We sell laboratory instruments from a catalogue to university, hospital and teaching laboratories. Many of them want to digitise stained slides and still look through the eyepieces, so we ask for the design of a motorised slide scanning microscope.

1. Quantity: 150 a year.
2. Slides to ISO 8037 (76 x 26 x 1 mm). Every point under a 24 x 50 mm cover slip must come under the objective by motor, at 30 mm/s or faster and in steps of 0.2 µm or finer. The slide holder must carry 0.5 kg, for customers' own fixtures.
3. Motorised focus in steps of 0.1 µm or finer. It must lower the slide by 20 mm within 30 s for loading. Coarse and fine focusing by hand must stay possible.
4. Six objectives in place, 2x to 60x, with RMS thread and 45 mm parfocal length. Any change within 3 s, on command.
5. Bright field, and fluorescence excited at 365, 470 and 530 nm. Five filter sets on board, changed by hand.
6. Two C-mount cameras and both eyes at the same time. Eyepieces have 30 mm barrels and must set from 56 to 74 mm apart.
7. It runs from our control cabinet, which gives 24 V and 12 V DC, step and direction signals and up to 0.7 A for each fluorescence lamp. The signal connector is a 44-pole high-density D-sub. Total draw: 60 W.
8. Bench space, with everything at full travel: 750 mm deep, 400 mm wide, 720 mm high. Mass up to 25 kg.
9. A trapped finger may bear no more than 50 N on each square centimetre (IEC 61010-1). One switch on the microscope must cut all its drives.
10. Dry laboratory, 15 to 30 °C, some dust, no splashes.

**Design reasoning**

## What the scan asks for

Coordinates: x toward the operator, y to the right, z up from the bench, optical axis at x = y = 0.

The slide needs two fine horizontal motions and one finer vertical one. I estimate 5.3 kg for everything that focuses, or 52 N. The customer's fixture adds 5 N. Stage and fixture, 3.7 kg, stand up to 214 mm ahead of the focus guide: 36 N x 0.214 m = 7.8 N m. The guide must carry that, and the bracket's own moment, without play.

| Choice | Taken | Alternative, and why it loses |
|---|---|---|
| Scanning | the slide moves | Moving optics would carry 0.77 kg of cameras about 400 mm above the slide, and every jerk would rock the image. |
| Stage drive | ball screw, 2 mm lead | A belt on a 20-tooth, 2 mm pulley moves 40 mm a turn: 40 / (200 x 128) = 1.6 µm a step, against 0.2 asked. |
| Focus lift | rack and pinion | A 2 mm screw needs 12.5 turns by hand for 25 mm. |
| Objective stop | ball in a vee | The gears alone leave 0.1 mm of play at 40 mm radius, so 0.07 mm at the objective. |

## One rack for a motor and two hands

A 20-tooth pinion, module 0.5, lifts the stage bracket 31.4 mm a turn. Four 17:61 stages lie between it and the fine shaft: (61/17)^4 = 166, so a fine turn lifts 0.19 mm. A NEMA 17 motor turns the fine shaft through a 1:1 belt, and 1 mm/s takes 317 rpm.

An extension spring carries 37 N at the top of the travel and 47 N at the bottom. At worst 52 + 5 - 37 = 20 N stays on the rack, or 0.10 N m at the pinion. The motor's 0.26 N m through 166:1 could put 43 N m there before losses and strip the teeth. A friction clutch therefore joins train and pinion shaft. Pressed with 156 N on a lining of 10 mm mean radius, it slips at 0.3 x 156 x 0.010 = 0.47 N m. A lever halves that, so the coarse knob turns with about 9 N at its rim and the clutch still holds the stage.

The carriage runs on two crossed-roller guides, 100 mm long. They are preloaded on a base of their own on the bench, and that base is then dowelled to a milled pad in the column.

## A flat stage with its motors inside

Travel is 114 x 51 mm, which reaches the whole slide. The window under it is 64 mm long, so bright field covers a 50 mm cover slip that lies at least 6 mm from the slide's ends.

Both drives hang in channels under the middle plate. A 28 mm motor fits the 29 mm channel; a 42 mm one would need 13 mm more. Limited to 0.58 A of its 0.67 A, it gives 0.052 N m: 2π x 0.052 x 0.9 / 0.002 = 147 N. Moving 3.7 kg at 1 m/s² takes 4 N plus guide friction. That surplus makes the stage a finger hazard, so the X and Y drivers sense a stall. They are to be set to trip at 30 N.

A roller cage moves half as far as its slide. On Y the rails stand up to 38 mm out of line with each other, so 112 mm of their 150 mm still overlap, enough for a 106 mm cage.

## Six objectives that stop in the same place

A brass turret leans 15° and carries the objectives on a cone. Its rim is a 160-tooth gear, driven 5:1 by a third 28 mm motor. At each stop the motor lets go. A leaf spring then presses a 3 mm ball into a 90° vee with 3.8 N, at 37.3 mm radius: 0.14 N m before friction, against 0.30 N m from the motor. The vee ring is hardened steel, since the ball always runs on the same track.

The arm is 23 mm thick at its nose but only 6 mm over the column. The 70 mm deep illuminator body is screwed to it on both sides of that step and stiffens it.

## Two lights, two eyes, two cameras

- Bright field: a white LED in the base, a mirror, a field iris, and a condenser with 20 mm of hand travel.
- Fluorescence: three LEDs in a rear lamphouse, joined by dichroic mirrors at 425 and 505 nm. A hand-turned wheel has six places, five for filter cubes and one free for bright field.
- Viewing: a prism sends half the light to the eyes, and a cube shares the rest between the cameras. The rear camera stands 5.5 mm behind the image plane, to find the focus from the blur. A second side tube, 29.5 mm long instead of 35 and not yet in the model, is to bring it into focus. There is no selector, so dim fluorescence always loses half its light to the eyepieces.

## Pieces and processes at 150 a year

This number is too small for die-casting or moulding tools.

| Family | Material | Process | What it asks of the shape |
|---|---|---|---|
| Stand, illuminator body, head housing | A356 | sand cast, seats milled, painted | 5 to 6 mm walls, 1.5° draft, openings for cores |
| Stage plates, arm, carriage, motor mounts | 6061-T6 | milled, anodised or painted | rounded inside corners |
| Gear train, racks, bushes, turret | brass C360 | turned, milled, hobbed | 17 teeth at least, room for the hob to run out |
| Coarse shaft | phosphor bronze | turned, hobbed | pinion and clutch flange in one piece |
| Click ring | 100Cr6 | turned, milled, hardened, ground | plain ring, pressed on |
| Side panels, fascia, covers, boxes | PA12 | powder printed, painted | thin walls, no draft needed |
| Rear cover; bay and drive covers | DC01; 5052 | laser cut; laser cut and bent | one thickness each |
| Lamphouse shell, heat sink | 6063-T6 | sawn from profile, drilled | constant section |

Bought: motors, ball screws, guides, bearings, switches, optics, cameras, condenser and sockets.

## Wiring to the cabinet

Power and signals enter at the rear cover, which also carries the lamp board and three driver boards. The fluorescence lamps and their fan have a socket of their own on the lamphouse. A fourth driver sits beside the nosepiece. One 6 mm cable hangs in a slack loop to a 14-pole plug under the stage. The leads to the far limit switches lie in ducts 2 mm above the nut brackets. The power, stage and nosepiece connectors differ in poles and key.

## Assembly and service

1. Focus slide into the column from the rear; then floor plate, focus motor and base light.
2. Clutch and gear train, each built on the bench; belt and fine shaft.
3. Deck, stage bracket and condenser; then the stage, plate by plate.
4. Arm with nosepiece and illuminator; lamphouse, head and cameras.
5. Rear cover with its boards.

Ten screws free the rear cover. The endless belt loops round the fine shaft, so changing it means drawing that shaft.

## Check against the brief

| Need | Verdict |
|---|---|
| 1. Quantity | met: the main tools are casting patterns and an extrusion die for the lamphouse |
| 2. Reach, step, load | load to be worked out: the clutch as drawn lifts it, 20 N against 0.47 / 0.005 = 94 N at the rack, but the softer one that need 9 calls for must lift it too, and the focus guides' rated moment must still be checked against the 7.8 N m and the bracket's share. Reach met in fluorescence; bright field shows 64 x 26 mm and misses any part of a cover slip within 6 mm of the slide's ends. Question to the buyer: do cover slips lie that near? The commanded step is 2 / (200 x 128) = 0.078 µm; whether the slide follows in 0.2 µm steps is to be tested. |
| 2. Speed | to be tested: 35 mm/s planned, which needs 1,050 rpm |
| 3. Focus | travel, time and hand knobs met: 23 mm down, 20 mm in 20 s, coarse and fine knobs. The commanded step is 0.007 µm; whether the slide follows in 0.1 µm steps is to be tested. With no encoder, the axis is homed again after hand focusing. |
| 4. Objectives | six fitted, with RMS thread and 45 mm parfocal; half a turn takes 1.5 s at 120°/s, seating time to be tested. In bright field, 2x and 4x also need the condenser's top lens swung aside by hand. Question to the buyer: may that stay a hand movement? |
| 5. Light | colours and five sets met; brightness to be tested |
| 6. Cameras and eyes | eyes met: 30 mm barrels, set from 54 to 75 mm apart. Both cameras get light together with the eyepieces, but the second is missed as drawn: on the long side tube only the top camera gives a sharp image; the short one is to take away 35 - 29.5 = 5.5 mm and make the rear one sharp too. While that tube is on, the focus cannot be found from the blur. The short tube is still to be drawn. |
| 7. Cabinet | 24 V, 12 V, lamp currents and the 44-pole D-sub fit. The drivers also need enable, wake and trip-load signals, and send back stalls; six limit switches and a home sensor must be read, and the cameras triggered. Question to the buyer: can the cabinet handle these? |
| 7. 60 W | to be tested: lamps, cameras and fan take about 20 W, motors and boards the rest |
| 8. Size | met: about 661 x 350 x 643 mm over full travel |
| 8. Mass | 21 kg estimated, to be weighed |
| 9. Finger, stage | to be tested: each machine's 30 N threshold needs a force gauge. The stage has no guard, so its rearward travel ends 26 mm from the column, where ISO 13854 asks 25 for a finger; 25 mm more travel would leave 1 mm. The slide's pocket lies far enough back for the slide's front edge to be reached 0.5 mm before the limit switch trips. |
| 9. Finger, focus | missed: the tight clutch passes about 100 N, and stall sensing is not used on this axis. Easing the lever halves it, which with the stage's weight still makes about 70 N. Softer clutch springs must let it slip at 30 N at most even when tight, since the descending stage adds 20 N of weight. That barely lifts the loaded stage and, eased to 15 N, would let it sink, so the counter spring must carry about 10 N more, to be settled once the moving parts are weighed. |
| 9. Finger, nosepiece | met at the objectives: 0.30 N m / 0.027 m = 11 N. To be tested with the gauge where pinion and rim gear mesh, which is open from below. |
| 9. Switch | met: it cuts the 24 V to all four drivers |
| 10. Dust | to be tested: bent covers shield the ball screws, which have no seals |
| 10. Warmth | to be tested: drift of the focus between 15 and 30 °C |

## Open points

Release waits for these, which are not yet in the model that follows:

- clutch and counter springs
- second side tube

design.py (build123d, millimetres) builds the pieces and their assembly, and ends with product, the parts list, where each made piece names the folder of its shop programs. Its other words: bodies: what moves as one, the first standing still; joins: how the copies of a body hold; joints: a tree, each at 0 in the pose drawn; stops: copies that meet at the end of a range; couples: gears, screws, belts and cables; followers: pushed along until they touch; springs: their two ends; cables: drawn only; order: each copy with the way it comes from, and how far; show: about six seconds of the product at work; bends: pressed aside as the other moves; yearly: how many are made in a year; spec: the ratings, loads, sizes and flows of such a product; drives: what moves each axis; tools: tool points with their payload; tolerances: datums, sizes and fits that matter, by piece. Part 1 of 6:

FILE: design.py
"""+x is toward the operator, +y to the operator's right, the optical axis is x = y = 0."""

import math
from functools import cache

from build123d import *


CUT, KEEP = Mode.SUBTRACT, Mode.INTERSECT
PITCH = {2: 0.4, 2.5: 0.45, 3: 0.5, 4: 0.7, 5: 0.8, 6: 1.0}
CLEARANCE = {2: 2.4, 2.5: 2.9, 3: 3.4, 4: 4.5, 5: 5.5, 6: 6.6}
CAP_HEAD = {2: 3.8, 2.5: 4.5, 3: 5.5, 4: 7, 5: 8.5}
COUNTERBORE = {2.5: 5, 3: 6.5, 4: 8, 5: 10}
HEX_KEY = {2: 1.5, 2.5: 2, 3: 2.5, 4: 3, 5: 4}
DOWEL_PRESS, DOWEL_SLIP, DOWEL_IN, DOWEL_OUT = 2.99, 3.01, 4.5, 3.5  # reamed holes for ISO 2338 pins of 3, and how far a pin goes into each
DOWEL_SLOT = (3.04, 5)  # width and length: of two dowels that stand far apart, the second lies in a slot
GLASS_INDEX = 1.517
BUTTON_HEAD = 1.65  # the height of an M3 button head
GLASS_PLAY = 0.16  # a prism is held against one side of its seat while the cement sets
UP, DOWN, FRONT, BACK, RIGHT, LEFT = (0, 0, 1), (0, 0, -1), (1, 0, 0), (-1, 0, 0), (0, 1, 0), (0, -1, 0)
SIDES = (-1, 1)
DRAFT = 1.5


def sin(angle):
    return math.sin(math.radians(angle))


def cos(angle):
    return math.cos(math.radians(angle))


def tan(angle):
    return math.tan(math.radians(angle))


def facing(way, *points):
    """A place at each point, with its z along way."""
    return [Plane(origin=point, z_dir=way).location for point in points]


def moved(frame, places):
    return [frame * place for place in places]


def both(half):
    """An outline from its half with y > 0."""
    return [*half, *[(p[0], -p[1], *p[2:]) for p in reversed(half) if p[1]]]


def inset(corners, by):
    """The outline with every side moved inward, and its corner radii to suit."""
    points = [Vector(*c[:2]) for c in corners]
    sense = math.copysign(1, sum(a.cross(b).Z for a, b in zip(points, points[1:] + points[:1])))
    out = []
    for k, corner in enumerate(corners):
        before, after = (points[k] - points[k - 1]).normalized(), (points[(k + 1) % len(points)] - points[k]).normalized()
        n1, n2 = (Vector(-v.Y, v.X) * sense for v in (before, after))
        point = points[k] + (n1 + n2) * (by / (1 + n1.dot(n2)))
        convex = math.copysign(1, before.cross(after).Z * sense)
        out.append((point.X, point.Y, *[max(r - convex * by, 2) for r in corner[2:]]))
    return out


# ---------------------------------------------------------------- Stand

STAND_HALF, STAND_BOTTOM, STAND_TOP, STAND_REAR = 45, 3, 311, -244
STAND_WALL, FLOOR_TOP, ROOF_UNDER = 5, 12, 302
BASE_TOP, COLUMN_X, ARM_X, WING_Y = 78, -134, -77, 137
NOSE_FOOT, NOSE_TIP, SLOPE_TOP = (77, STAND_BOTTOM), (92, 36), (63, BASE_TOP)
THROAT = [(*SLOPE_TOP, 16), (-78, BASE_TOP, 8), (-90, 91, 8), (COLUMN_X, 91, 4), (COLUMN_X, 224, 12), (ARM_X, 292, 4), (ARM_X, STAND_TOP, 8)]
WING_FACE = [(-229, WING_Y, 5), (-141, 42)]
WING_RECESS = [(-227, WING_Y, 4), (-221, 101, 4), (-207, 58, 8), (-198, 42)]
WING_LOWER = [
    (STAND_BOTTOM, [(-214, 131, 8), (-180, 92, 30), (-150, 57, 60), (-100, 42)]),
    (14, [(-215, WING_Y, 8), (-182, 94, 30), (-151, 57, 60), (-100, 42)]),
    (28, [(-224, WING_Y, 6), (-197, 97, 12), (-161, 57, 30), (-116, 42)]),
    (93, WING_RECESS), (130, WING_RECESS)]
WING_UPPER = [(115, [(-236, 128, 5), (-170, 42)]), (126, WING_FACE), (271, WING_FACE), (296, [(-231, 126, 5), (-198, 42)]), (309, [(-233, 106, 5), (-226, 42)])]
FEET = [(x, s * y, STAND_BOTTOM) for x, y in ((59, 29), (-222, 117)) for s in SIDES]
FLOOR_OPENING, BOTTOM_PLATE, PLATE_TOP = (-228, 32, -28, 28), (-238, 44, -39.5, 39.5), 6
FILTER_DOOR, SIDE_SEAM = (-108, -35, 5, 23), (1.5, 0.5, 52)  # the seam rises from the door's rear edge: width, depth and top
BOTTOM_SCREWS = facing(DOWN, *[(x, s * 33.5, STAND_BOTTOM) for x in (-215, -90, 22) for s in SIDES])
REAR_SHEET = 1.5
REAR_LUGS = [(s * y, z) for s in SIDES for y, z in ((128, 60), (128, 160), (128, 260), (70, 299), (70, 12))]
REAR_SCREWS = facing(BACK, *[(STAND_REAR - REAR_SHEET, y, z) for y, z in REAR_LUGS])
SIDE_PLUGS = facing(LEFT, *[(-236, -WING_Y, z) for z in (46, 168, 249)])

PANEL_WIDTH, PANEL_HEIGHT, PANEL_THICK, PANEL_BOTTOM, PANEL_MARGIN = 112, 136, 6, 126, 6
WING_ANGLE = math.degrees(math.atan2(WING_FACE[0][1] - WING_FACE[1][1], WING_FACE[1][0] - WING_FACE[0][0]))
PANEL_LEFT = Pos(WING_FACE[0][0], -WING_Y, PANEL_BOTTOM) * Rot(0, 0, WING_ANGLE) * Rot(90, 0, 0) * Pos(PANEL_MARGIN, 0, 0)
PANEL_RIGHT = Pos(WING_FACE[0][0], WING_Y, PANEL_BOTTOM) * Rot(0, 0, 180 - WING_ANGLE) * Rot(90, 0, 0) * Pos(-PANEL_MARGIN, 0, 0)
PANEL_BOSSES = [(62, 24), (62, 112)]
PANEL_SCREWS = [frame * Pos(s * u, v, -STAND_WALL) * Rot(180, 0, 0) for frame, s in ((PANEL_LEFT, 1), (PANEL_RIGHT, -1)) for u, v in PANEL_BOSSES]
ROCKER = Pos(17, 17, PANEL_THICK)

# ---------------------------------------------------------------- Focus drive

FOCUS_RANGE = (-23, 2)
KNOB_X, KNOB_Z = -101, 76
MODULE, SMALL_TEETH, WHEEL_TEETH, RACK_PINION_TEETH = 0.5, 17, 61, 20
LAY_DISTANCE, LAY_ANGLE = MODULE * (SMALL_TEETH + WHEEL_TEETH) / 2, 50
LAY_X, LAY_Z = KNOB_X + LAY_DISTANCE * cos(LAY_ANGLE), KNOB_Z - LAY_DISTANCE * sin(LAY_ANGLE)
FINE_D, COARSE_D, BUSH_D, FIT = 4, 8, 16, 0.04
BUSH_FLANGE, BUSH_INNER, RING_D = 14, 35.2, 52
KNOB_D, KNOB_Y, KNOB_LENGTH, KNOB_HUB, KNOB_FLUTES, KNOB_GROOVE = 54, 59.5, 26, 18, 6, 3.8
DIAL_D, DIAL_Y, DIAL_THICK = 44, 86, 6
RACK_PINION_Y, RACK_PINION_END, HOB_RUN_OUT, WHEEL_FACE, SLEEVE_FACE, WHEEL_SEAT = -35, -26.5, 5, 4, 12, 7
FOCUS_TURN = 360 / (math.pi * MODULE * RACK_PINION_TEETH)  # degrees of the coarse knob for each millimetre
# The clutch: five disc springs behind the coarse knob pull the shaft outward, so that its flange presses the lining and the last wheel
# onto a thrust bearing at the end of the bush. The tension lever screws the springs' seat in and out. Tight, as drawn, they press
# with 156 N and the wheel slips at 0.5 N m, 100 N at the rack; eased, 77 N and 0.25 N m, 9 N at the knob's rim. The stage asks 0.12 N m at most.
CLUTCH_D, CLUTCH_JOURNAL, CLUTCH_LINING, CLUTCH_END, CASE_END, THRUST_HIGH = 28, 12, 1, -10.5, -24.8, 5
FINAL_WHEEL_Y = CASE_END + THRUST_HIGH
CLUTCH_FACE = FINAL_WHEEL_Y + WHEEL_FACE + CLUTCH_LINING
TENSION_D, TENSION_PITCH, TENSION_FLOOR, TENSION_THREAD, TENSION_Z, TENSION_SWING = 20, 1.5, 2, 5, (2.5, 5.5, 14), 65  # the nut's foot, thread and top
TENSION_SPRINGS, TENSION_HIGH, LEVER_Z, LEVER_ANGLE, LEVER_WAY = 5, 0.95, 4.9, 65, 7.3
LEVER_HOLES = 6  # the nut is screwed in to its height, and the lever is pressed into the hole that then stands at the tight end of the window
SPRINGS_TOP = TENSION_Z[2] + TENSION_SPRINGS * TENSION_HIGH
KNOB_FLAT, KNOB_SET_Z, KNOB_NUT_Y, KNOB_PITCH = 3.5, 13.5, -KNOB_Y - KNOB_HUB, 0.75
KNOB_THREAD = (KNOB_NUT_Y - 4.3, KNOB_NUT_Y + 0.6)
# The focus stop: a ring that its thumb screw clamps on the bush. Its pin ends the knob's groove, anywhere in the top 5 of the travel.
STOP_SEAT, STOP_Z, STOP_ANGLE, STOP_PIN_ANGLE, STOP_PIN_R, STOP_GROOVE, STOP_LIMITS = 40, 6.5, 270, 255, 23, 3.6, (2.2, -2.8)
STOP_SWING = (STOP_LIMITS[0] - STOP_LIMITS[1]) * FOCUS_TURN
CLUSTER_Y = {"second lay": -21.5, "idler": -10.2, "first lay": -5.3}
FINE_PINION_Y, FINE_FACE, PULLEY_Y, PULLEY_LONG, PULLEY_D, PULLEY_SEAT = 6, 6, 19, 16, 16, 6
CRADLE, CRADLE_LEGS, CRADLE_PLAY = (-107, -70, -25, 26.5, 43.5), ((-26.3, -20.3), (15, 21.5)), 0.4
CRADLE_SCREWS = facing(DOWN, *[(x, sum(leg) / 2, STAND_BOTTOM) for x, leg in zip((-100, -77), CRADLE_LEGS)])
PULLEY_TEETH, BELT_CENTRES, BELT_Y = 20, 85, 30.5
FOCUS_MOTOR_X, MOTOR_STAND_Y, MOTOR_STAND_THICK = KNOB_X - BELT_CENTRES, 15, 8
PAD_X, PAD_HALF, PAD_Z = -142, 34, (70, 228)
GUIDE_X, GUIDE_HALF, GUIDE_Z = -148, 38.5, (79, 228)
CARRIAGE_Z, CARRIAGE_BACK, TONGUE_Z, TONGUE_HALF, BRACKET_X = (114, 214), -163, (120, 152), 14, -132
BAY_WINDOW = (-17, 17, 94, 157)
# Crossed-roller guides: both moving rails and one fixed rail lie against shoulders, and a set screw at each hole preloads the other.
# A cage moves half as far as its slide, so it is shorter than the rails by the farthest that they stand apart.
RAIL_HIGH, RAIL_HALF, FIXED_HOLE_Y, MOVING_HOLE_Y, LEDGE_HIGH, LEDGE_WIDE, PRELOAD_GAP = 8, 9, 4.85, -5.4, 7.5, 5.5, 0.3
FOCUS_GUIDE, FOCUS_RAIL_Y, FOCUS_RAIL_Z = dict(length=100, holes=4, pitch=25, cage=85), 24, 153
SPRING_X, SPRING_Z, SPRING_D, SPRING_WIRE, SPRING_TURNS = -171, (136, 292), 14, 1.4, 47  # it carries 37 to 47 N of the stage's 52
SPRING_POSTS = facing(BACK, *[(CARRIAGE_BACK, 0, z) for z in SPRING_Z])
HANGER = (CARRIAGE_BACK, CARRIAGE_BACK + 12, -16, 16, SPRING_Z[1] - 7, ROOF_UNDER)
HANGER_SCREWS = facing(UP, *[(sum(HANGER[:2]) / 2, s * 10, STAND_TOP) for s in SIDES])
RACK_Y, RACK_Z, RACK_BACK = (-34.5, -25.5), (68, 141), -118
RACK_PITCH_X = KNOB_X - MODULE * RACK_PINION_TEETH / 2
RACK_GAPS = [KNOB_Z + math.pi * MODULE * (k + 0.5) for k in range(-4, 19)]
# Each limit switch is tripped by the head of a screw of its own, which is set so that it trips 0.5 before the hard stop.
# As drawn it suits a lever that works 6.8 from the switch's holes; it can be turned 1.7 in or out.
SWITCH_THICK, TRIP_ALONG, TRIP_PROUD, TRIP_GAP, TRIP_DEEP = 5.8, 5.4, 3.5, 1.3, 8.5


def on_knob_axis(y, turn=0):
    """A place on the focus axis, z to the right; at no turn its x points at the lay shaft."""
    return Pos(KNOB_X, y, KNOB_Z) * Rot(-90, 0, 0) * Rot(0, 0, LAY_ANGLE + turn)


def on_lay_axis(y, turn=0):
    """A place on the lay shaft, z to the right; at no turn its x points at the focus axis."""
    return Pos(LAY_X, y, LAY_Z) * Rot(-90, 0, 0) * Rot(0, 0, LAY_ANGLE + 180 + turn)


def radial(d, z, angle=0):
    """A place on a round seat, facing outward."""
    return Rot(0, 0, angle) * Pos(d / 2, 0, z) * Rot(0, 90, 0)


def rail_holes(guide, y, z):
    return [Pos((k - (guide["holes"] - 1) / 2) * guide["pitch"], y, z) for k in range(guide["holes"])]


def fixed_rail_screws(rails, guide):
    return [rail * hole for rail in rails for hole in rail_holes(guide, FIXED_HOLE_Y, 4.6)]


def moving_rail_screws(rails, guide, grip):
    return [rail * hole for rail in rails for hole in rail_holes(guide, MOVING_HOLE_Y, RAIL_HIGH + grip)]


def preload_screws(rail, guide):
    """Where the set screws bear on a fixed rail's back."""
    return [rail * hole * Rot(-90, 0, 0) for hole in rail_holes(guide, RAIL_HALF, RAIL_HIGH / 2)]


def trip_screw(switch, across):
    """Where the screw that trips a switch stands when its axis is at the stop."""
    return switch * Pos(TRIP_ALONG, across, TRIP_GAP + BUTTON_HEAD) * Rot(180, 0, 0)


def square(pitch, z):
    return [Pos(u * pitch / 2, v * pitch / 2, z) for u in SIDES for v in SIDES]


SWITCH_HOLES = facing(RIGHT, *[(s * 3.25, SWITCH_THICK, -5) for s in SIDES])
FOCUS_FIXED = [Location(Plane((GUIDE_X, s * FOCUS_RAIL_Y, FOCUS_RAIL_Z), (0, 0, s), BACK)) for s in SIDES]
FOCUS_MOVING = [Pos(0, 0, sum(CARRIAGE_Z) / 2 - FOCUS_RAIL_Z) * rail for rail in FOCUS_FIXED]
FOCUS_RAIL_SCREWS, FOCUS_PRELOAD = fixed_rail_screws(FOCUS_FIXED, FOCUS_GUIDE), preload_screws(FOCUS_FIXED[1], FOCUS_GUIDE)
CARRIAGE_SCREWS = moving_rail_screws(FOCUS_MOVING, FOCUS_GUIDE, 4)
GUIDE_SCREWS = facing(BACK, *[(GUIDE_X, s * 29, FOCUS_RAIL_Z + v * 55.5) for s in SIDES for v in SIDES])
GUIDE_DOWELS = facing(BACK, (PAD_X, -20, 222), (PAD_X, 12, 84))
FOCUS_ENDS = [end + travel for end, travel in zip(CARRIAGE_Z, FOCUS_RANGE)]
FOCUS_STOPS = facing(BACK, *[(GUIDE_X, 0, z + s * CAP_HEAD[4] / 2) for z, s in zip(FOCUS_ENDS, SIDES)])
FOCUS_SWITCHES = [Location(Plane((GUIDE_X, s * (10 + TRIP_ALONG), z + s * (TRIP_PROUD + TRIP_GAP)), (0, -s, 0), (0, 0, -s))) for z, s in zip(FOCUS_ENDS, SIDES)]
FOCUS_TRIPS = [Pos(0, 0, -travel) * trip_screw(switch, 4.3) for switch, travel in zip(FOCUS_SWITCHES, FOCUS_RANGE)]
FOCUS_SWITCH_SCREWS = [switch * hole for switch in FOCUS_SWITCHES for hole in SWITCH_HOLES]
BAY_COVER_HALF, BAY_COVER_Z, BAY_COVER_BEND = 43, (96, 223, 286), 12  # it follows the throat up to the arm
THROAT_ANGLE = math.degrees(math.atan2(THROAT[5][0] - THROAT[4][0], THROAT[5][1] - THROAT[4][1]))
BAY_COVER_SCREWS = facing(FRONT, *[(COLUMN_X + 1, s * 36, z) for s in SIDES for z in (101, 200)])
BRACKET_SCREWS = facing(BACK, *[(CARRIAGE_BACK + 5, s * 8, z) for s in SIDES for z in (127, 145)])
BRACKET_DOWELS = facing(FRONT, *[(BRACKET_X, 0, z) for z in (124, 148)])
RACK_SCREWS = facing(LEFT, *[(-112.5, RACK_Y[0], z) for z in (126, 135)])
RACK_BACKING = facing(BACK, (RACK_BACK - 0.1, sum(RACK_Y) / 2, KNOB_Z))  # a screw's tip keeps the rack in mesh
BUSH_TURN, LEVER_MIDDLE = 135, LEVER_ANGLE - TENSION_SWING / 2
BUSHES = [Pos(KNOB_X, s * STAND_HALF, KNOB_Z) * Rot(-90 * s, 0, 0) * Rot(0, 0, BUSH_TURN * s) for s in SIDES]
BUSH_HOLES = [[Rot(0, 0, middle + s * spread) * Pos(r, 0, 6) for s in SIDES] for middle, spread, r in ((LEVER_MIDDLE, 115, 15.5), (0, 45, 18))]
BUSH_SCREWS = [bush * hole for bush, holes in zip(BUSHES, BUSH_HOLES) for hole in holes]
TENSION_LEVER, STOP_LEVER = radial(COARSE_D + 1.4, LEVER_Z, LEVER_ANGLE), radial(STOP_SEAT - FIT, (STOP_Z + BUSH_FLANGE) / 2, STOP_ANGLE)
FOCUS_STOP_PIN = Rot(0, 0, STOP_PIN_ANGLE) * Pos(STOP_PIN_R, 0, STOP_Z - 3)
KNOB_LEFT, KNOB_RIGHT, DIAL = (Pos(KNOB_X, y, KNOB_Z) * Rot(-90 * math.copysign(1, y), 0, 0) for y in (-KNOB_Y, KNOB_Y, -DIAL_Y))
COARSE_SET, FINE_SET, DIAL_SET = radial(2 * KNOB_FLAT, KNOB_SET_Z, 180), radial(FINE_D - FIT, 10, 90), radial(FINE_D - FIT, 3, 270)
FOCUS_MOTOR = Pos(FOCUS_MOTOR_X, MOTOR_STAND_Y, KNOB_Z) * Rot(-90, 0, 0)
FOCUS_MOTOR_SCREWS = moved(FOCUS_MOTOR, square(31, MOTOR_STAND_THICK))
MOTOR_STAND_SCREWS = facing(DOWN, *[(FOCUS_MOTOR_X + u, MOTOR_STAND_Y + MOTOR_STAND_THICK / 2, STAND_BOTTOM) for u in (-6, 14)])

# ---------------------------------------------------------------- Transmitted light

BASE_LIGHT_Z, LIGHT_TUBE_X, LIGHT_TUBE_D, LENS_D, LENS_THICK = 29, (-206.5, -30), 28, 25, 4  # the collector's flat stands 7.3 from the LED, at its focus
DIFFUSER_D, DIFFUSER_THICK = 32, 2  # under the field iris; its scatter fills the condenser
SADDLES = [Pos(x, 0, BASE_LIGHT_Z) * Rot(0, 0, turn) for x, turn in zip(LIGHT_TUBE_X, (0, 180))]
SADDLE_HOLES = facing(DOWN, *[(-1, s * 11, STAND_BOTTOM - BASE_LIGHT_Z) for s in SIDES])
LED_X = -220
LED_SINK_SCREWS = facing(DOWN, *[(LED_X - 3.5, s * 13, STAND_BOTTOM) for s in SIDES])
MIRROR_SCREWS = facing(DOWN, *[(8, s * 9, STAND_BOTTOM) for s in SIDES])
DECK, DECK_TOP, DECK_STEP = (-68, 48, -44, 44), 82, 86
DECK_SLOT = (-62.5, -42.5, -19, 19)  # the condenser's slide dips through it with stage and condenser both down
DECK_SCREWS = facing(UP, *[(x, s * 37.5, z) for x, z in ((-56, DECK_STEP), (38, DECK_TOP)) for s in SIDES])
FIELD_D, FIELD_TOP, FIELD_SEAT, IRIS_RING_D, IRIS_RING_HIGH = 62, 96, 52, 86, 8
IRIS, IRIS_D, IRIS_OPEN, IRIS_HIGH, IRIS_LEVER, IRIS_SWING = Pos(0, 0, DECK_TOP + 1), 37, 25, 5, 2.4, 45
IRIS_NOTCH, RING_NOTCH = 5, (-30.5, 2.5, 2)  # depth in the housing; end, width and floor in the ring
FIELD_SCREWS = [Rot(0, 0, a) * facing(DOWN, (22.3, 0, BASE_TOP))[0] for a in (0, 120, 240)]
GEAR_COVER_SCREWS = facing(DOWN, *[(-62, s * 26, BASE_TOP - 3) for s in SIDES])
FASCIA_SCREWS = facing(DOWN, *[(42, s * 20, BASE_TOP - 3) for s in SIDES])
SLOPE_ANGLE = math.degrees(math.atan2(SLOPE_TOP[1] - NOSE_TIP[1], NOSE_TIP[0] - SLOPE_TOP[0]))
FASCIA_THICK, FASCIA_WALL = 3, 2.7
FASCIA = Pos(NOSE_TIP[0], 0, NOSE_TIP[1]) * Rot(0, SLOPE_ANGLE, 0) * Pos(-21, 0, FASCIA_THICK)
BUTTONS = [FASCIA * Pos(2, s * 26, 0) for s in SIDES]
DIMMER_DIAL, DIMMER_SET = FASCIA * Pos(0, 0, 0.5), radial(6, 5, 10)

# ---------------------------------------------------------------- Condenser

CONDENSER_RANGE, CONDENSER_SEAT, HOLDER_Z, HOLDER_D = (-20, 0), 45.5, (141, 149), 66  # with both travels down, the holder clears the field lens by 2
CONDENSER_BARREL = (44, 41.5)  # a cone, so that the screws and the plunger draw it onto its seat
APERTURE_Z, APERTURE_LEVER, APERTURE_SWING = (151.5, 154.5), 4, 25
# The top lens swings aside for the 2x and 4x objectives: the lens under it, f 45, then lights 22 of the slide, and with it, f 12, 5.
TOP_LENS_PIVOT, TOP_LENS_Z, TOP_LENS_D, TOP_LENS_LEVER = (18.5, 10), (163, 166.5, 184), 20, 44
TOP_LENS_SWING = 2 * math.degrees(math.atan2(TOP_LENS_PIVOT[1], TOP_LENS_PIVOT[0]))
SEAT_Z, FORK_Y, FORK_END = (141, 153), (42, 58), 20
SLIDE_X, DOVETAIL_DEEP, DOVETAIL_HALF, DOVETAIL_PLAY, UPRIGHT_HALF, UPRIGHT_BOTTOM = -52, 6, 16, 0.04, 17, 114
BLOCK = (-80, SLIDE_X, -23, 23, 110, SEAT_Z[0])
PINION_X, PINION_Z = -64, 118
CONDENSER_PITCH_X = PINION_X + MODULE * SMALL_TEETH / 2
CONDENSER_GAPS = [PINION_Z + math.pi * MODULE * (k + 0.5) for k in range(-2, 16)]
CONDENSER_AXIS = Pos(PINION_X, 0, PINION_Z) * Rot(90, 0, 0)
CONDENSER_KNOB_Y = 55
CONDENSER_RACK_SCREWS = facing(FRONT, *[(SLIDE_X + 8, 0, z) for z in (120, 132)])
BLOCK_SCREWS = facing(UP, *[(-72, s * 14, SEAT_Z[0] + 7) for s in SIDES])
HOLDER_MIDDLE, BARREL_TAPER = sum(HOLDER_Z) / 2, (CONDENSER_BARREL[0] - CONDENSER_BARREL[1]) / (HOLDER_Z[1] - HOLDER_Z[0])
STOP_PIN = facing(BACK, (SLIDE_X - DOVETAIL_DEEP + 5, 9.5, HOLDER_MIDDLE))[0]
CENTRING = [radial(sum(CONDENSER_BARREL) / 2 + 1.54 * BARREL_TAPER, HOLDER_MIDDLE, a) for a in (-45, 45)]  # the lower edge of each tip bears on the cone
CENTRING_PUSHED = 0.75  # half the plunger's stroke
CENTRING_PLUNGER = radial(sum(CONDENSER_BARREL) / 2 + 0.05 + 2 * CENTRING_PUSHED, HOLDER_MIDDLE, 180)
SLEEVE_SET = CONDENSER_AXIS * radial(10 - FIT, 15, 270)
CONDENSER_KNOB_SET = radial(7 - FIT, 5, 90)

# ---------------------------------------------------------------- Stage

X_RANGE, Y_RANGE, LEAD = (-36, 78), (-19, 32), 2  # at the rear the stage stops 26 from the column's cover, which leaves room for a finger
STAGE = (-88, 148, -140, 96)
BASE_PLATE, BASE_PLATE_TOP = (-88, 62, -90, 90), 160
MIDDLE_Z, CHANNEL_Z, RIM_Z, LEDGE_X, TOP_Z = (168, 184.5), 181, 178, -69, (185, 191)
CHANNEL_X, CHANNEL_Y, COVER_SHEET = 106, -95, 2
X_GUIDE, X_RAIL_X, X_RAIL_Y, X_RIB, X_RIB_START, X_GROOVE_END = dict(length=160, holes=6, pitch=25, cage=80), (-58, 92), 15, (4, 2), -28, -68.5
# Where the top plate uncovers them, the grooves are slots as wide as the moving rail. A fingertip sinks 2 into one, and a run-out lifts it clear.
X_SLOT, X_SLOT_END, RUN_OUT_D, RUN_OUT_DEEP, RUN_OUT_Y = (0.3, RAIL_HALF + 0.3), -104, 12, 2.6, (-102, -124)
RUN_OUTS = [[(x - side * sum(X_SLOT) / 2, y, MIDDLE_Z[1] - deep) for y, deep in zip(RUN_OUT_Y, (RUN_OUT_DEEP, -0.1))] for x, side in zip(X_RAIL_X, SIDES)]
Y_GUIDE, Y_RAIL_Y, Y_RAIL_Z = dict(length=150, holes=4, pitch=35, cage=106), 64, 162
STAGE_NOTCHES = [(x - 7, x + 7, STAGE[2] - 9, STAGE[2] + 5) for x in X_RAIL_X]
Y_RAILS = [Pos(sum(BASE_PLATE[:2]) / 2, s * Y_RAIL_Y, Y_RAIL_Z) * Rot(0, 0, 90 - 90 * s) for s in SIDES]
Y_MOVING = [Pos(6, 0, 0) * rail for rail in Y_RAILS]  # here their screws clear the plate's rear rim; the rails stand up to 38 apart
X_RAILS = [Pos(x, X_RAIL_Y, TOP_Z[0] - RAIL_HIGH) * Rot(0, 0, -90 * s) for x, s in zip(X_RAIL_X, SIDES)]
Y_RAIL_SCREWS, X_RAIL_SCREWS = fixed_rail_screws(Y_RAILS, Y_GUIDE), fixed_rail_screws(X_RAILS, X_GUIDE)
Y_PRELOAD, X_PRELOAD = preload_screws(Y_RAILS[1], Y_GUIDE), preload_screws(X_RAILS[0], X_GUIDE)
MIDDLE_SCREWS, TOP_SCREWS = moving_rail_screws(Y_MOVING, Y_GUIDE, 3.5), moving_rail_screws(X_RAILS, X_GUIDE, 3)
BASE_PLATE_SCREWS = facing(UP, *[(x, s * sum(FORK_Y) / 2, BASE_PLATE_TOP) for x in (-75, FORK_END - 10) for s in SIDES])
INSERT_X, INSERT_Y, INSERT_SIZE, INSERT_Z = 14, -14, (116, 164), 188
INSERT_SCREWS = facing(UP, *[(INSERT_X + u * 53, INSERT_Y + v * 77, TOP_Z[1]) for u in SIDES for v in SIDES])
LEVELLING = facing(UP, *[(INSERT_X + u, INSERT_Y + v, INSERT_Z) for u, v in ((0, -78), (-39, 72), (39, 72))])  # three set screws level the insert against its four screws
WELL, WELL_ROUND, WELL_Z = (-40, 65, -86, 44), 8, 187.3
WINDOW = (-28, 42, -56, 8)
SLIDE_AT, SLIDE_SIZE, SLIDE_PLAY = (5, -24, 186.5), (26, 76, 1), 2  # ISO 8037 slide
# A wire finger presses the slide's front right corner with 2 N toward the rear and left walls of its pocket
CLIP_WIRE, CLIP_RADIUS, CLIP_LEGS, CLIP_TAB, CLIP_ANGLE, CLIP_FREE, CLIP_FLOOR, CLIP_WASHER = 1, 2, (38, 10), 6, -30, 6, 186.7, 0.3
CLIP = Pos(SLIDE_AT[0] + SLIDE_SIZE[0] / 2, SLIDE_AT[1] + SLIDE_SIZE[1] / 2, CLIP_FLOOR) * Rot(0, 0, CLIP_ANGLE) * Pos(0, CLIP_WIRE / 2, CLIP_WIRE / 2)
CLIP_SCREW = [CLIP * Pos(CLIP_LEGS[0], CLIP_RADIUS, CLIP_WIRE / 2 + CLIP_WASHER)]
JUNCTION_BOX = (113, 150.5, -140, -99, 114)

# The two screw drives share their pieces. In a drive z runs along the screw from its shoulder, and y is up
SCREW_Z, BLOCK_HALF, BLOCK_HIGH, BEARING_SEAT = 166.5, 16, 14.5, 12.99  # the blocks stand 0.4 proud of the motor, above and below
# Two dowels set each motor mount along its guides. The nut floats 0.2 on its bracket, the bracket and the end block 0.2 on their plates:
# nut and bracket are tightened next to the mount, and then the end block with the nut run up to it.
MOUNT_Z, END_THICK, NUT_FLANGE, NUT_BRACKET, NUT_MARGIN = (-38, -1), 13, 4, 15, 2
NUT_PILOT, NUT_RISER, NUT_FOOT, BLOCK_GRIP, END_SCREW_Z, TRIP_ACROSS = 14.6, 12, -12, 1.7, 5, 3.2
Y_DRIVE = Location(Plane((13, -120, SCREW_Z), LEFT, BACK))
X_DRIVE = Location(Plane((131, -67, SCREW_Z), BACK, RIGHT))
DRIVES = [X_DRIVE, Y_DRIVE]
THREADS = [high - low + NUT_MARGIN + NUT_FLANGE + NUT_BRACKET - 1 for low, high in (X_RANGE, Y_RANGE)]
NUTS = [X_DRIVE * Pos(0, 0, NUT_MARGIN - X_RANGE[0]), Y_DRIVE * Pos(0, 0, NUT_MARGIN - Y_RANGE[0])]
END_BLOCKS = [drive * Pos(0, 0, thread + 1) for drive, thread in zip(DRIVES, THREADS)]
STAGE_MOTORS = [drive * Pos(0, 0, MOUNT_Z[0]) for drive in DRIVES]
SCREW_BEARINGS = [drive * at for drive, thread in zip(DRIVES, THREADS) for at in (Rot(180, 0, 0), Pos(0, 0, -12), Pos(0, 0, thread))]
SKIN = MIDDLE_Z[1] - CHANNEL_Z
MOUNT_TOP = facing(RIGHT, (-4.5, BLOCK_HIGH + BLOCK_GRIP, -17), (4.5, BLOCK_HIGH + BLOCK_GRIP, -30))
MOUNT_DOWELS = facing(RIGHT, (0, BLOCK_HIGH, -6), (-4.5, BLOCK_HIGH, -30))
END_TOP = facing(RIGHT, *[(s * 10.5, BLOCK_HIGH + BLOCK_GRIP, END_SCREW_Z) for s in SIDES])
MOUNT_UNDER, END_UNDER = (facing(LEFT, (0, -BLOCK_HIGH - COVER_SHEET, z)) for z in (-6, END_SCREW_Z))
MOUNT_MOTOR_HOLES = square(23, MOUNT_Z[1])
NUT_HOLES = [Rot(0, 0, a) * Pos(10.5, 0, 0) * Rot(180, 0, 0) for a in (30, 150, 210, 330)]
DRIVE_BLOCK_SCREWS = [f * h for frames, holes in ((DRIVES, MOUNT_TOP), (END_BLOCKS, END_TOP)) for f in frames for h in holes]
COVER_SCREWS = [[drive * MOUNT_UNDER[0], end * END_UNDER[0]] for drive, end in zip(DRIVES, END_BLOCKS)]
X_NUT_HOLES = facing(RIGHT, *[(s * 5.5, TOP_Z[1] - 3 - SCREW_Z, NUT_FLANGE + NUT_RISER / 2) for s in SIDES])
Y_NUT_HOLES = facing(LEFT, *[(-36, SEAT_Z[1] + 3 - SCREW_Z, z) for z in (NUT_FOOT + 4, NUT_FLANGE + NUT_BRACKET - 4)])


def block_switch(side, face_z, way):
    """A limit switch on a block's flank, its lever looking along way * z at the face of a nut bracket that stands at its stop."""
    return Location(Plane((side * BLOCK_HALF, -3, face_z - way * (TRIP_PROUD + TRIP_GAP)), (0, -side * way, 0), (0, 0, way)))


SWITCH_SIDES, NEAR_FACE = (1, -1), NUT_MARGIN + NUT_FLANGE
STAGE_SWITCHES = [at for drive, end, side in zip(DRIVES, END_BLOCKS, SWITCH_SIDES) for at in (drive * block_switch(side, NEAR_FACE, 1), end * block_switch(side, 0, -1))]
NUT_TRIPS = [[trip_screw(block_switch(side, z, way), TRIP_ACROSS) for z, way in ((NUT_FLANGE, 1), (NUT_FLANGE + NUT_BRACKET, -1))] for side in SWITCH_SIDES]
# The lead to each far switch lies in a duct under the channel's ceiling, 2 over the nut bracket.
DUCT_LONG, DUCT_X, DUCT_FLOOR, DUCT_WALL, DUCT_FLANGE = 120, (16.3, 20.8, 24.9), 7, 1, 2.5
DUCTS = [X_DRIVE * Pos(0, 0, 62), Y_DRIVE * Rot(0, 180, 0)]
DUCT_HOLES = facing(LEFT, *[(22.8, BLOCK_HIGH - DUCT_FLANGE, s * 48) for s in SIDES])
DUCT_SCREWS = [duct * hole for duct in DUCTS for hole in DUCT_HOLES]
JUNCTION_SCREWS = facing(UP, *[(x, y, SCREW_Z - BLOCK_HIGH) for x, y in ((119, -105), (140, -133))])
STAGE_SOCKET = facing(RIGHT, (132, JUNCTION_BOX[3] - 2.5, 140))[0]

# ---------------------------------------------------------------- Nosepiece: z is its leaning axis, zero at the objectives' shoulders

SHOULDER_Z, CONE, TILT, PORTS, RMS_D, RMS_PITCH = 233, 104, 15, 6, 20.32, 0.706  # RMS objective thread
NOSEPIECE = Pos(0, 0, SHOULDER_Z + CONE) * Rot(0, TILT, 0) * Pos(0, 0, -CONE * cos(TILT))
PORT_PLACES = [Rot(0, 0, k * 360 / PORTS) * Pos(CONE * sin(TILT), 0, 0) * Rot(0, -TILT, 0) for k in range(PORTS)]
TURRET_TEETH, NOSE_PINION_TEETH, TURRET_Z = 160, 32, (-5, 11)
HUB_BORE, HUB_HIGH, HUB_WASHER = 15.99, 16, 2
NOSE_COVER_D, NOSE_COVER_Z = 86, (12.3, 20.5)
NOSE_BOSS_D, NOSE_BOSS_HIGH, NOSE_BOSS_ROOM, NOSE_PILOT_END = 12, 7.5, 0.5, 19  # the cover's boss holds the turret's screw, and stands free in the wedge
NOSE_MOTOR = Pos(0, MODULE * (TURRET_TEETH + NOSE_PINION_TEETH) / 2, NOSE_COVER_Z[1]) * Rot(180, 0, 0)
NOSE_MOTOR_HOLES = moved(NOSE_MOTOR, square(23, 5))
NOSE_PINION, NOSE_PINION_SET = NOSE_MOTOR * Pos(0, 0, 2.5) * Rot(0, 0, 90 + 180 / NOSE_PINION_TEETH), radial(5, 3.5, 180)
# The click: a leaf, screwed under the cover, holds a ball in its hole and presses it with 3.8 N into one of six 90 degree vees of a hardened ring.
# It seats the turret with 0.12 N m, and lets go at 0.19.
CLICK_RING, CLICK_Z, CLICK_PRESS, CLICK_R, CLICK_VEE, CLICK_BALL, CLICK_HOLE = (71, 78.4), (9, 12), 0.05, 37.3, 2.5, 3, 2.6
LEAF_THICK, LEAF_WIDE, LEAF_ARM, LEAF_ROOT, LEAF_TIP, LEAF_SEAT, LEAF_FREE = 0.4, 10, 25, 15, 3.5, 15.5, 4.5
CLICK_ANGLES = [(k + 0.5) * 360 / PORTS for k in range(PORTS)]
CLICK = Rot(0, 0, CLICK_ANGLES[2]) * Pos(CLICK_R, 0, CLICK_Z[1] - CLICK_VEE / 2 + CLICK_BALL / 2 / sin(45))
BALL_UNDER = math.sqrt(CLICK_BALL ** 2 - CLICK_HOLE ** 2) / 2
LEAF_ANGLE = math.degrees(math.asin((LEAF_SEAT - LEAF_THICK - CLICK.position.Z) / math.hypot(LEAF_ARM, BALL_UNDER)) - math.atan2(BALL_UNDER, LEAF_ARM))
LEAF = Pos(CLICK.position) * Rot(0, 0, -82) * Rot(0, -LEAF_ANGLE, 0) * Pos(LEAF_ARM, 0, BALL_UNDER) * Rot(0, LEAF_ANGLE, 0)
LEAF_HOLES = facing(DOWN, (4, 0, 0), (11, 0, 0))
MAGNET_R = 31
HALL_SENSOR = Rot(0, 0, CLICK_ANGLES[1]) * Pos(MAGNET_R, 0, NOSE_COVER_Z[0])
NOSE_COVER_HOLES = facing(DOWN, *[(x, s * y, NOSE_COVER_Z[0] + 3.2) for x, y in ((-6, 14), (12, 17)) for s in SIDES])
NOSE_COVER_DOWELS = facing(DOWN, *[(3, s * 17, NOSE_COVER_Z[1]) for s in SIDES])
NOSE_PLATE, NOSE_PLATE_Z, ARM_UNDER = (-33, 37, -100, 32), (276, 288), 294
WEDGE_SCREWS = facing(UP, *[(-16.5, s * 10, NOSE_PLATE_Z[0] + 8) for s in SIDES])
NOSE_PLATE_SCREWS = facing(UP, *[(u * 24, v * 25, ARM_UNDER + 8) for u in SIDES for v in SIDES])
WEDGE_DOWELS, NOSE_PLATE_DOWELS = facing(UP, *[(x, 0, NOSE_PLATE_Z[0]) for x in (-28, 16)]), facing(UP, *[(0, s * 25, ARM_UNDER) for s in SIDES])
BEAM_X, BEAM_Y, BEAM_TOP = (37, 53), (-30, 76), 307
BEAM_TOP_SCREWS = facing(UP, *[(sum(BEAM_X) / 2, y, BEAM_TOP) for y in (12, 21)])
BEAM_SCREWS = facing(FRONT, *[(BEAM_X[0] + 10, y, 287) for y in (-12, 24)])
DRIVE_BOX, BOX_WALL = (17, 53, 76, 170, 269, BEAM_TOP), 2.5
DRIVE_BOX_SCREWS = facing(RIGHT, *[(44, BEAM_Y[1] + 4, z) for z in (284, 294)])
BOX_LID_SCREWS = facing(RIGHT, *[(x, DRIVE_BOX[3] + 2, BEAM_TOP - 4.5) for x in (21.5, 48.5)])
NOSE_SOCKET = facing(BACK, (DRIVE_BOX[0] + BOX_WALL, 140, 296))[0]

# ---------------------------------------------------------------- Illuminator and filter turret

LIGHT_Z, BODY_Z, BODY_REAR, BODY_WALL, SEAM_X = 352, (317, 387), -269, 6, 44
BODY_PLAN = [(BODY_REAR, STAND_HALF, 4), (-32, STAND_HALF, 40), (22, 69, 40), (SEAM_X + 30, 69)]
TOP_STEP_Y, TOP_STEP_END, TOP_STEP_DEEP, TOP_STEP_WIDE = 40.5, -35, 3, 6  # the step along each top edge
COVER_PLAN = both([(SEAM_X - 30, 69), (94, 69, 26), (105, 0, 220)])
ARM_REAR, ARM_NOSE, ARM_FRONT = -242, ARM_X + 0.5, 36.5
ARM_BOLTS = facing(UP, *[(x, s * 27, BODY_Z[0]) for x in (-222, -102) for s in SIDES])
ARM_DOWELS = facing(UP, *[(x, 0, STAND_TOP) for x in (-228, -100)])
BODY_SCREWS = facing(DOWN, *[(x, s * 39.5, STAND_TOP) for x in (-235, -128, -90, -46) for s in SIDES])  # the front pair hangs the arm's nose on the body
# The relay: the lens in the lamp collar images the collectors onto the field stop. The lens behind the turret stands one focal length
# ahead of that stop, and images the LED into the objective's pupil. Together they light a field of 24.
RELAY_D, RELAY_THICK, RELAY_F, RELAY_CLEAR, FIELD_STOP_D, COLLAR_LENS_Z = 30, 5, 75, 28, 10, 3
RELAY_STAND = Pos(-30, 0, LIGHT_Z)
RELAY_LENSES = [Pos(BODY_REAR + COLLAR_LENS_Z, 0, LIGHT_Z), RELAY_STAND * Pos(-2, 0, 0)]
FIELD_STOP = RELAY_LENSES[1] * Pos(RELAY_THICK - RELAY_F, 0, 0)
RELAY_HOLES = facing(DOWN, *[(0, s * 12, STAND_TOP - LIGHT_Z) for s in SIDES])
STOP_HOLES = moved(Pos(3.5, 0, 0), RELAY_HOLES)
SLIDERS = [Pos(x, 0, LIGHT_Z) for x in (-178, -149)]
SLIDER_TRAVEL, SLIDER_THICK, SLIDER_HIGH, SLIDER_SEAT, SLIDER_TANG = 30, 8, 35, 43.5, 10
SLIDER_STOP = facing(UP, (0, SLIDER_SEAT + SLIDER_TRAVEL + CAP_HEAD[3] / 2, SLIDER_HIGH / 2))
SLIDER_PLUNGER = Pos(0, 0, SLIDER_HIGH / 2 + 0.2) * Rot(180, 0, 0)
SLOT_BLANK = Pos(-49, -SLIDER_SEAT, LIGHT_Z - 3)
FLARE_ANGLE = math.degrees(math.atan2(BODY_PLAN[2][1] - BODY_PLAN[1][1], BODY_PLAN[2][0] - BODY_PLAN[1][0]))
ANALYSER_BLANK = Pos(BODY_PLAN[1][0], -STAND_HALF, BODY_Z[0]) * Rot(0, 0, -FLARE_ANGLE) * Rot(90 - DRAFT, 0, 0) * Pos(27, 61, 0)
BLANK_PEGS = [Pos(s * 9, 0, 0) for s in SIDES]
CUBE_R, CUBES, CUBE_SIDE, CUBE_BORE, WHEEL_D, WHEEL_Z, HUB_Z, HUB_D = 42, 6, 28, 23, 120, (372, 378), 358, 28
WHEEL = Pos(CUBE_R, 0, 0)
CUBE_PLACES = [Rot(0, 0, 180 + k * 360 / CUBES) * Pos(CUBE_R, 0, 0) for k in range(CUBES)]
FITTED_CUBES = CUBE_PLACES[:-1]  # the last place stays free for transmitted light
# Each cube slides out of a radial dovetail under the wheel: its tail stops on the hub, and one set screw wedges it down
CUBE_DOVETAIL, CUBE_SWING, RIB_D = 3, 111, (62, 110)
CUBE_NECK = CUBE_SIDE / 2 - CUBE_DOVETAIL / tan(60)
CUBE_SET = Pos(10, 10.5, WHEEL_Z[0] - 0.1)
WHEEL_DETENT_R = 56
WHEEL_PLUNGER = WHEEL * Rot(0, 0, 120) * Pos(WHEEL_DETENT_R, 0, WHEEL_Z[1] + 0.1) * Rot(180, 0, 0)
TURRET_FLOOR = BODY_Z[0] + 3
TURRET_BASE_SCREWS = facing(UP, *[(x, s * y, TURRET_FLOOR) for x, y in ((2, 34), (28, 12)) for s in SIDES])
POST_SCREW = facing(DOWN, (CUBE_R, 0, BODY_Z[0]))
TURRET_COVER_SCREWS = facing(DOWN, *[(82, s * 53, BODY_Z[0]) for s in SIDES])
COLLAR_SEAT, COLLAR_D = 50, 76
COLLAR_AXIS = Pos(BODY_REAR, 0, LIGHT_Z) * Rot(0, 90, 0)
COLLAR_SETS = [COLLAR_AXIS * radial(COLLAR_SEAT - FIT, 5, a) for a in (90, 180)]

# ---------------------------------------------------------------- Lamphouse

LAMP_FRONT, LAMP_HALF, LAMP_SHEET, LAMP_WALL = -329, 59, 3, 4
LAMP_PROFILE = [(LAMP_FRONT, 301, 6), (LAMP_FRONT, 422, 28), (-457, 422, 6), (-449, 301, 36)]
LAMP_BOSSES = [(-336, 308), (-372, 415), (-449.5, 415), (-408, 308)]
LAMP_SCREWS = [facing((0, s, 0), *[(x, s * (LAMP_HALF + LAMP_SHEET), z) for x, z in LAMP_BOSSES]) for s in SIDES]
LAMP_SOCKET = facing(LEFT, (-423, -LAMP_HALF - LAMP_SHEET, 329))[0] * Rot(180, 0, 0)
VENT_X, VENT_Z, VENT_ROWS, VENT_PITCH = -378, 334, 12, 6.2
CHANNEL_HEIGHTS = [LIGHT_Z + 23 * k for k in range(3)]  # green, blue and ultraviolet
CHASSIS_X, SPREADER_THICK, DICHROIC_X, LED_LENS_X = (-381, LAMP_FRONT - LAMP_WALL), 4, -351, -365.4
MIRROR_SIZE, HOLDER_Y, MIRROR_SLOT = (25, 22, 2), (-15, -9), 4
MIRRORS = [Pos(DICHROIC_X, HOLDER_Y[1] - MIRROR_SLOT + MIRROR_SIZE[1] / 2, z) * Rot(0, 45, 0) for z in CHANNEL_HEIGHTS]
MIRROR_HOLDER_SCREWS = facing(LEFT, *[(DICHROIC_X, -27, (low + high) / 2) for low, high in zip(CHANNEL_HEIGHTS, CHANNEL_HEIGHTS[1:])])
SPREADER_BACK = CHASSIS_X[0] - SPREADER_THICK
COLLAR_SCREWS = facing(FRONT, *[(LAMP_FRONT + 14, y, LIGHT_Z + z) for y, z in ((-22, 22), (-22, -22), (22, -22))])
SPREADER_SCREWS = facing(BACK, *[(SPREADER_BACK, s * 20, z) for s in SIDES for z in (345, 390)])
SINK_Z, SINK_HALF, SINK_DEEP = (342, 408), 42, 40
SINK_SCREWS = facing(FRONT, *[(CHASSIS_X[0], s * 35, z) for s in SIDES for z in (354, 396)])
FAN = Pos(-412, LAMP_HALF, 374) * Rot(-90, 0, 0)
FAN_SCREWS = moved(FAN, square(50, LAMP_SHEET))

# ---------------------------------------------------------------- Head, eyepieces and cameras

SEAT_D, SEAT_BORE, HEAD_PLATE_Z, HEAD_SKIRT, HEAD_WALL, PORT_TOP = 70, 52, (394, 400), 392, 5, 473

SEAT_SCREWS = [Rot(0, 0, a) * Pos(30.5, 0, HEAD_PLATE_Z[0]) for a in (60, 180, 300)]
RING_FOOT, RING_LIP, RING_NECK, RING_SPIGOT = 387.2, 388.5, 46, 34  # the head's 45 degree ring dovetail
HEAD_SET_Z, CONE_TIP = 390.5, 0.4
HEAD_SETS = [radial(SEAT_BORE - FIT + CONE_TIP - 2 * (HEAD_SET_Z - RING_LIP), HEAD_SET_Z, a) for a in (90, 210, 330)]  # their cones draw the head down
RING_SCREWS = [Rot(0, 0, a) * facing(DOWN, (20, 0, RING_FOOT))[0] for a in (30, 150, 270)]  # between the cone screws
PRISM_FOOT, PRISM_HIGH, PRISM_X, PRISM_HALF = 414, 35, (-22, 44), 18  # its splitter, 12.6 over the foot, and then its foot reflect the beam onto the hinge's axis
VIEW_ANGLE, EYE_HALF, HUB_RISE = 30, 33, 18
BINOCULAR = Location(Plane((63, 0, 417), RIGHT, (cos(VIEW_ANGLE), 0, sin(VIEW_ANGLE))))
HEAD_SIDE = [(-81, HEAD_SKIRT), (-70, 438, 24), (31, 468, 4), (110, 468), (110, HEAD_SKIRT)]
HEAD_PLANS = [(HEAD_SKIRT, both([(-81, 61, 8), (37, 61, 6), (73, 28, 8)])), (470, both([(-62, 57, 8), (26, 57, 6), (61, 24, 8)]))]
HEAD_REBATE = both([(-76, 57.5, 5), (34.5, 57.5, 5), (68.5, 26, 5)])  # the plate closes the housing in it, on a ledge 2 wide
HEAD_SCREWS = facing(DOWN, *[(x, s * 51, HEAD_PLATE_Z[0]) for x in (-58, 26) for s in SIDES])
EYE_ARM, EYE_ANGLE, EYE_SWING = math.hypot(EYE_HALF, HUB_RISE), math.degrees(math.atan2(HUB_RISE, EYE_HALF)), (-15.5, 24.5)  # each half's swing: 54 to 75 between the eyes
KNUCKLE_D, KNUCKLE_BORE, KNUCKLE_Z, KNUCKLE_PLAY, CAP_HIGH = 45, 38, (57.5, 87.5), 0.4, 10
KNUCKLE_ROUND = 8.2  # where a lobe meets its knuckle
BINO_LOBE = [(0, HUB_RISE), ((HUB_RISE + 26) * tan(-EYE_SWING[0]), -26, 12), (59, -26, 24), (59, 18, 22), (KNUCKLE_D / 2 * sin(EYE_SWING[1]), HUB_RISE + KNUCKLE_D / 2 * cos(EYE_SWING[1]))]
BINO_Z, BINO_PLATE, EYE_TUBE_TOP, EYE_BARREL = (14, 91), 6, 120, 30  # 30 mm eyepiece barrel
BINO_HUB = BINOCULAR * Pos(0, HUB_RISE, 0)
NECK_SPIGOT, NECK_DEEP, SLEEVE_D, SLEEVE_Z, SLEEVE_THREAD, SLEEVE_PITCH = 31, 8, 28, (-15, 26), 27, 1
PRISM_SIDE, PRISM_Z, EYE_ROOM, EYE_FLOOR = 24, (28, 62), (43, 34.5, -0.5), 33
NECK_HOLES = [Rot(0, 0, a) * Pos(18, 0, BINO_Z[0] - 3.5) for a in (45, 135, 225, 315)]
NECK_PIN = Pos(0, 17, BINO_Z[0])
HINGE_SCREW, HINGE_SHOULDER, HINGE_SPRING_HIGH = Pos(0, 0, BINO_Z[1] + BINO_PLATE), 6, 0.55
HINGE_FLOOR = HINGE_SHOULDER - 3 * HINGE_SPRING_HIGH  # three disc springs in series press with 150 N
HINGE_SPRINGS = [HINGE_SCREW * Pos(0, 0, HINGE_FLOOR + k * HINGE_SPRING_HIGH) * Rot(turn, 0, 0) for k, turn in ((0, 0), (2, 180), (2, 0))]
BINO_PLATE_HOLES = [[Pos(s * u, v, BINO_Z[1] + 3) for u, v in ((18, -19), (27, 25))] for s in SIDES]
BINO_DOWELS = [[Pos(s * u, v, BINO_Z[1]) for u, v in ((12.5, -11), (33, 24.5))] for s in SIDES]
EYES = [BINOCULAR * Pos(s * EYE_HALF, 0, 0) for s in SIDES]
EYE_SET = radial(EYE_BARREL - FIT, 112, 270)
PORT_SEAT, PORT_D, SPIGOT = 42, 68, 7
SPLITTER, SPLITTER_POCKET, SPLITTER_CUBE = (-38, 30, -36, 42, 483, 544), (-20, 20, 492, 535), 30
SPLITTER_Z = (SPLITTER[4] + SPLITTER[5]) / 2
PORT_SETS = [radial(PORT_SEAT - FIT, z, 90) for z in (PORT_TOP - 3.5, SPLITTER[4] + 3.5, SPLITTER[5] - 3.5)]
SIDE_TUBE, SIDE_SEAT, SIDE_LENGTH = Pos(SPLITTER[0], 0, SPLITTER_Z) * Rot(0, -90, 0), 30, 35
SIDE_SET = SIDE_TUBE * radial(SIDE_SEAT - FIT, -4.5, 90)
SPLITTER_LID_SCREWS = facing(RIGHT, *[(s * 24, SPLITTER[3] + 2, z) for s in SIDES for z in (497, 530)])
TUBE_TOP, CAMERA_Z, C_MOUNT, C_PITCH = 577, 581, 25.4, 0.794  # C-mount
CAMERA_SET = radial(30 - FIT, TUBE_TOP - 11, 0)

# ---------------------------------------------------------------- Boards and sockets

BOARD_THICK, STANDOFF = 1.6, 8
DRIVER_BOARD, DRIVER_HOLES = (84, 32), [(s * 38, 0) for s in SIDES]
LAMP_BOARD, LAMP_HOLES = (84, 50), [(u * 38, v * 21) for u in SIDES for v in SIDES]
DRIVER_PLUGS = {"supply": (-27, -10), "control": (-24, 10), "motor": (26, -10), "sensors": (26, 10)}
LAMP_PLUGS = {"inlet": (-26, -19), "drivers": (-10, -19), "lamp": (26, -19), "panel": (8, -19), "control": (-20, 19)}
PLUG_HIGH = 8
REAR_BOARDS = [Location(Plane((STAND_REAR + STANDOFF, 0, z), RIGHT, FRONT)) for z in (130, 170, 210, 262)]
NOSE_BOARD = Pos(35, 127.7, 276) * Rot(0, 0, 90)
BOARD_POSTS = [board * Pos(u, v, 0) for board, holes in zip(REAR_BOARDS, [DRIVER_HOLES] * 3 + [LAMP_HOLES]) for u, v in holes]
CONTROL_SOCKET, POWER_SOCKET = Location(Plane((STAND_REAR - REAR_SHEET, -80, 60), LEFT, BACK)), facing(BACK, (STAND_REAR, -80, 95))[0]
JACK_Y, JACK_D, JACK_PITCH, JACK_HEX = 23.52, 2.84, 0.635, 4.76  # D-sub shell size 3, IEC 60807, with 4-40 UNC jack posts
JACK_POSTS = [CONTROL_SOCKET * Pos(s * JACK_Y, 0, 1) for s in SIDES]
GLANDS = facing(BACK, *[(STAND_REAR - REAR_SHEET, 85, z) for z in (140, 250, 225)])  # stage, nosepiece and cameras


# ---------------------------------------------------------------- Features

def outline(corners):
    """A face from corners (u, v) or (u, v, radius)."""
    points, legs = [Vector(*c[:2]) for c in corners], []
    for k, (corner, point) in enumerate(zip(corners, points)):
        back, on = (points[k - 1] - point).normalized(), (points[(k + 1) % len(points)] - point).normalized()
        radius, half = sum(corner[2:]), back.get_angle(on) / 2
        run = radius / tan(half)
        legs.append((point + back * run, point + (back + on).normalized() * (radius / sin(half) - radius) if radius else None, point + on * run))
    edges = []
    for (start, middle, end), (following, _, _) in zip(legs, legs[1:] + legs[:1]):
        if middle:
            edges.append(Edge.make_three_point_arc(start, middle, end))
        if (following - end).length > 1e-6:
            edges.append(Edge.make_line(end, following))
    return Face(Wire(edges))


def box(u0, u1, v0, v1, radius=0):
    return [(u0, v0, radius), (u1, v0, radius), (u1, v1, radius), (u0, v1, radius)]


def sketch_plane(axis, at):
    """Along x an outline is (y, z), along y it is (x, z), along z it is (x, y)."""
    return {"x": Plane.YZ.offset(at), "y": Plane.XZ.offset(-at), "z": Plane.XY.offset(at)}[axis]


def prism(corners, axis, start, end, mode=Mode.ADD):
    face = outline(corners) if isinstance(corners, list) else corners
    extrude(sketch_plane(axis, start).location * face, end - start, dir={"x": FRONT, "y": RIGHT, "z": UP}[axis], mode=mode)


def slab(x0, x1, y0, y1, z0, z1, radius=0, mode=Mode.ADD):
    prism(box(x0, x1, y0, y1, radius), "z", z0, z1, mode)


def disc(d, u=0, v=0):
    return Pos(u, v) * Face(Wire.make_circle(d / 2))


def rod(d, axis, start, end, u=0, v=0, mode=Mode.ADD):
    prism(disc(d, u, v), axis, start, end, mode)


def lofted(sections, axis="z", mode=Mode.ADD):
    loft([sketch_plane(axis, at).location * outline(corners) for at, corners in sections], ruled=True, mode=mode)


def turned(profile, mode=Mode.ADD):
    """Revolves (diameter, z) or (diameter, z, radius) corners about z."""
    revolve(Plane.XZ.location * outline([(p[0] / 2, *p[1:]) for p in profile]), Axis.Z, mode=mode)


def ring(bore, d, z0, z1, mode=Mode.ADD):
    turned([(bore, z0), (d, z0), (d, z1), (bore, z1)], mode)


def bore(places, steps, start=0):
    """A stepped hole at each place: (diameter, depth) corners, down from start."""
    profile = [(0, -start - steps[0][1]), *[(d / 2, -start - depth) for d, depth in steps]]
    if steps[-1][0]:
        profile.append((0, profile[-1][1]))
    cutter = Solid.revolve(Plane.XZ.location * outline(profile), 360, Axis.Z)
    with Locations(*places):
        add(cutter, mode=CUT)


def drilled(places, d, depth, start=0, blind=False):
    bore(places, [(d, 0), (d, depth), *[(0, depth + 0.3 * d)] * blind], start)


def clearance(places, size, depth):
    drilled(places, CLEARANCE[size], depth + 1, -1)


def counterbored(places, size, above, depth):
    bore(places, [(COUNTERBORE[size], -above), (COUNTERBORE[size], 0), (CLEARANCE[size], 0), (CLEARANCE[size], depth)])


def countersunk(places, size, depth):
    head = 2.24 * size
    bore(places, [(head, 0), (CLEARANCE[size], (head - CLEARANCE[size]) / 2), (CLEARANCE[size], depth)])


def tapped(places, size, start, depth, through=False):
    """The thread begins start below each place; a blind one is drilled two pitches deeper."""
    core, floor = size - PITCH[size], depth + 2 * PITCH[size]
    bore(places, [(size, 0), (size, depth), *([] if through else [(core, depth), (core, floor), (0, floor + 0.3 * core)])], start)


def flank(module, teeth, backlash):
    """One flank of an involute tooth gap about the x axis, from root to tip, as (radius, angle)."""
    pitch, involute = module * teeth / 2, lambda a: math.tan(a) - a
    base, root, tip = pitch * cos(20), pitch - 1.25 * module, pitch + module
    half = (math.pi * module / 2 + backlash) / 2 / pitch - involute(math.radians(20))
    low = max(base, root)
    steps = 3 if teeth < 40 else 2 if teeth < 100 else 1
    radii = [root] * (root < base) + [low + (tip - low) * k / steps for k in range(steps + 1)]
    return [(r, half + involute(math.acos(min(base / r, 1)))) for r in radii]
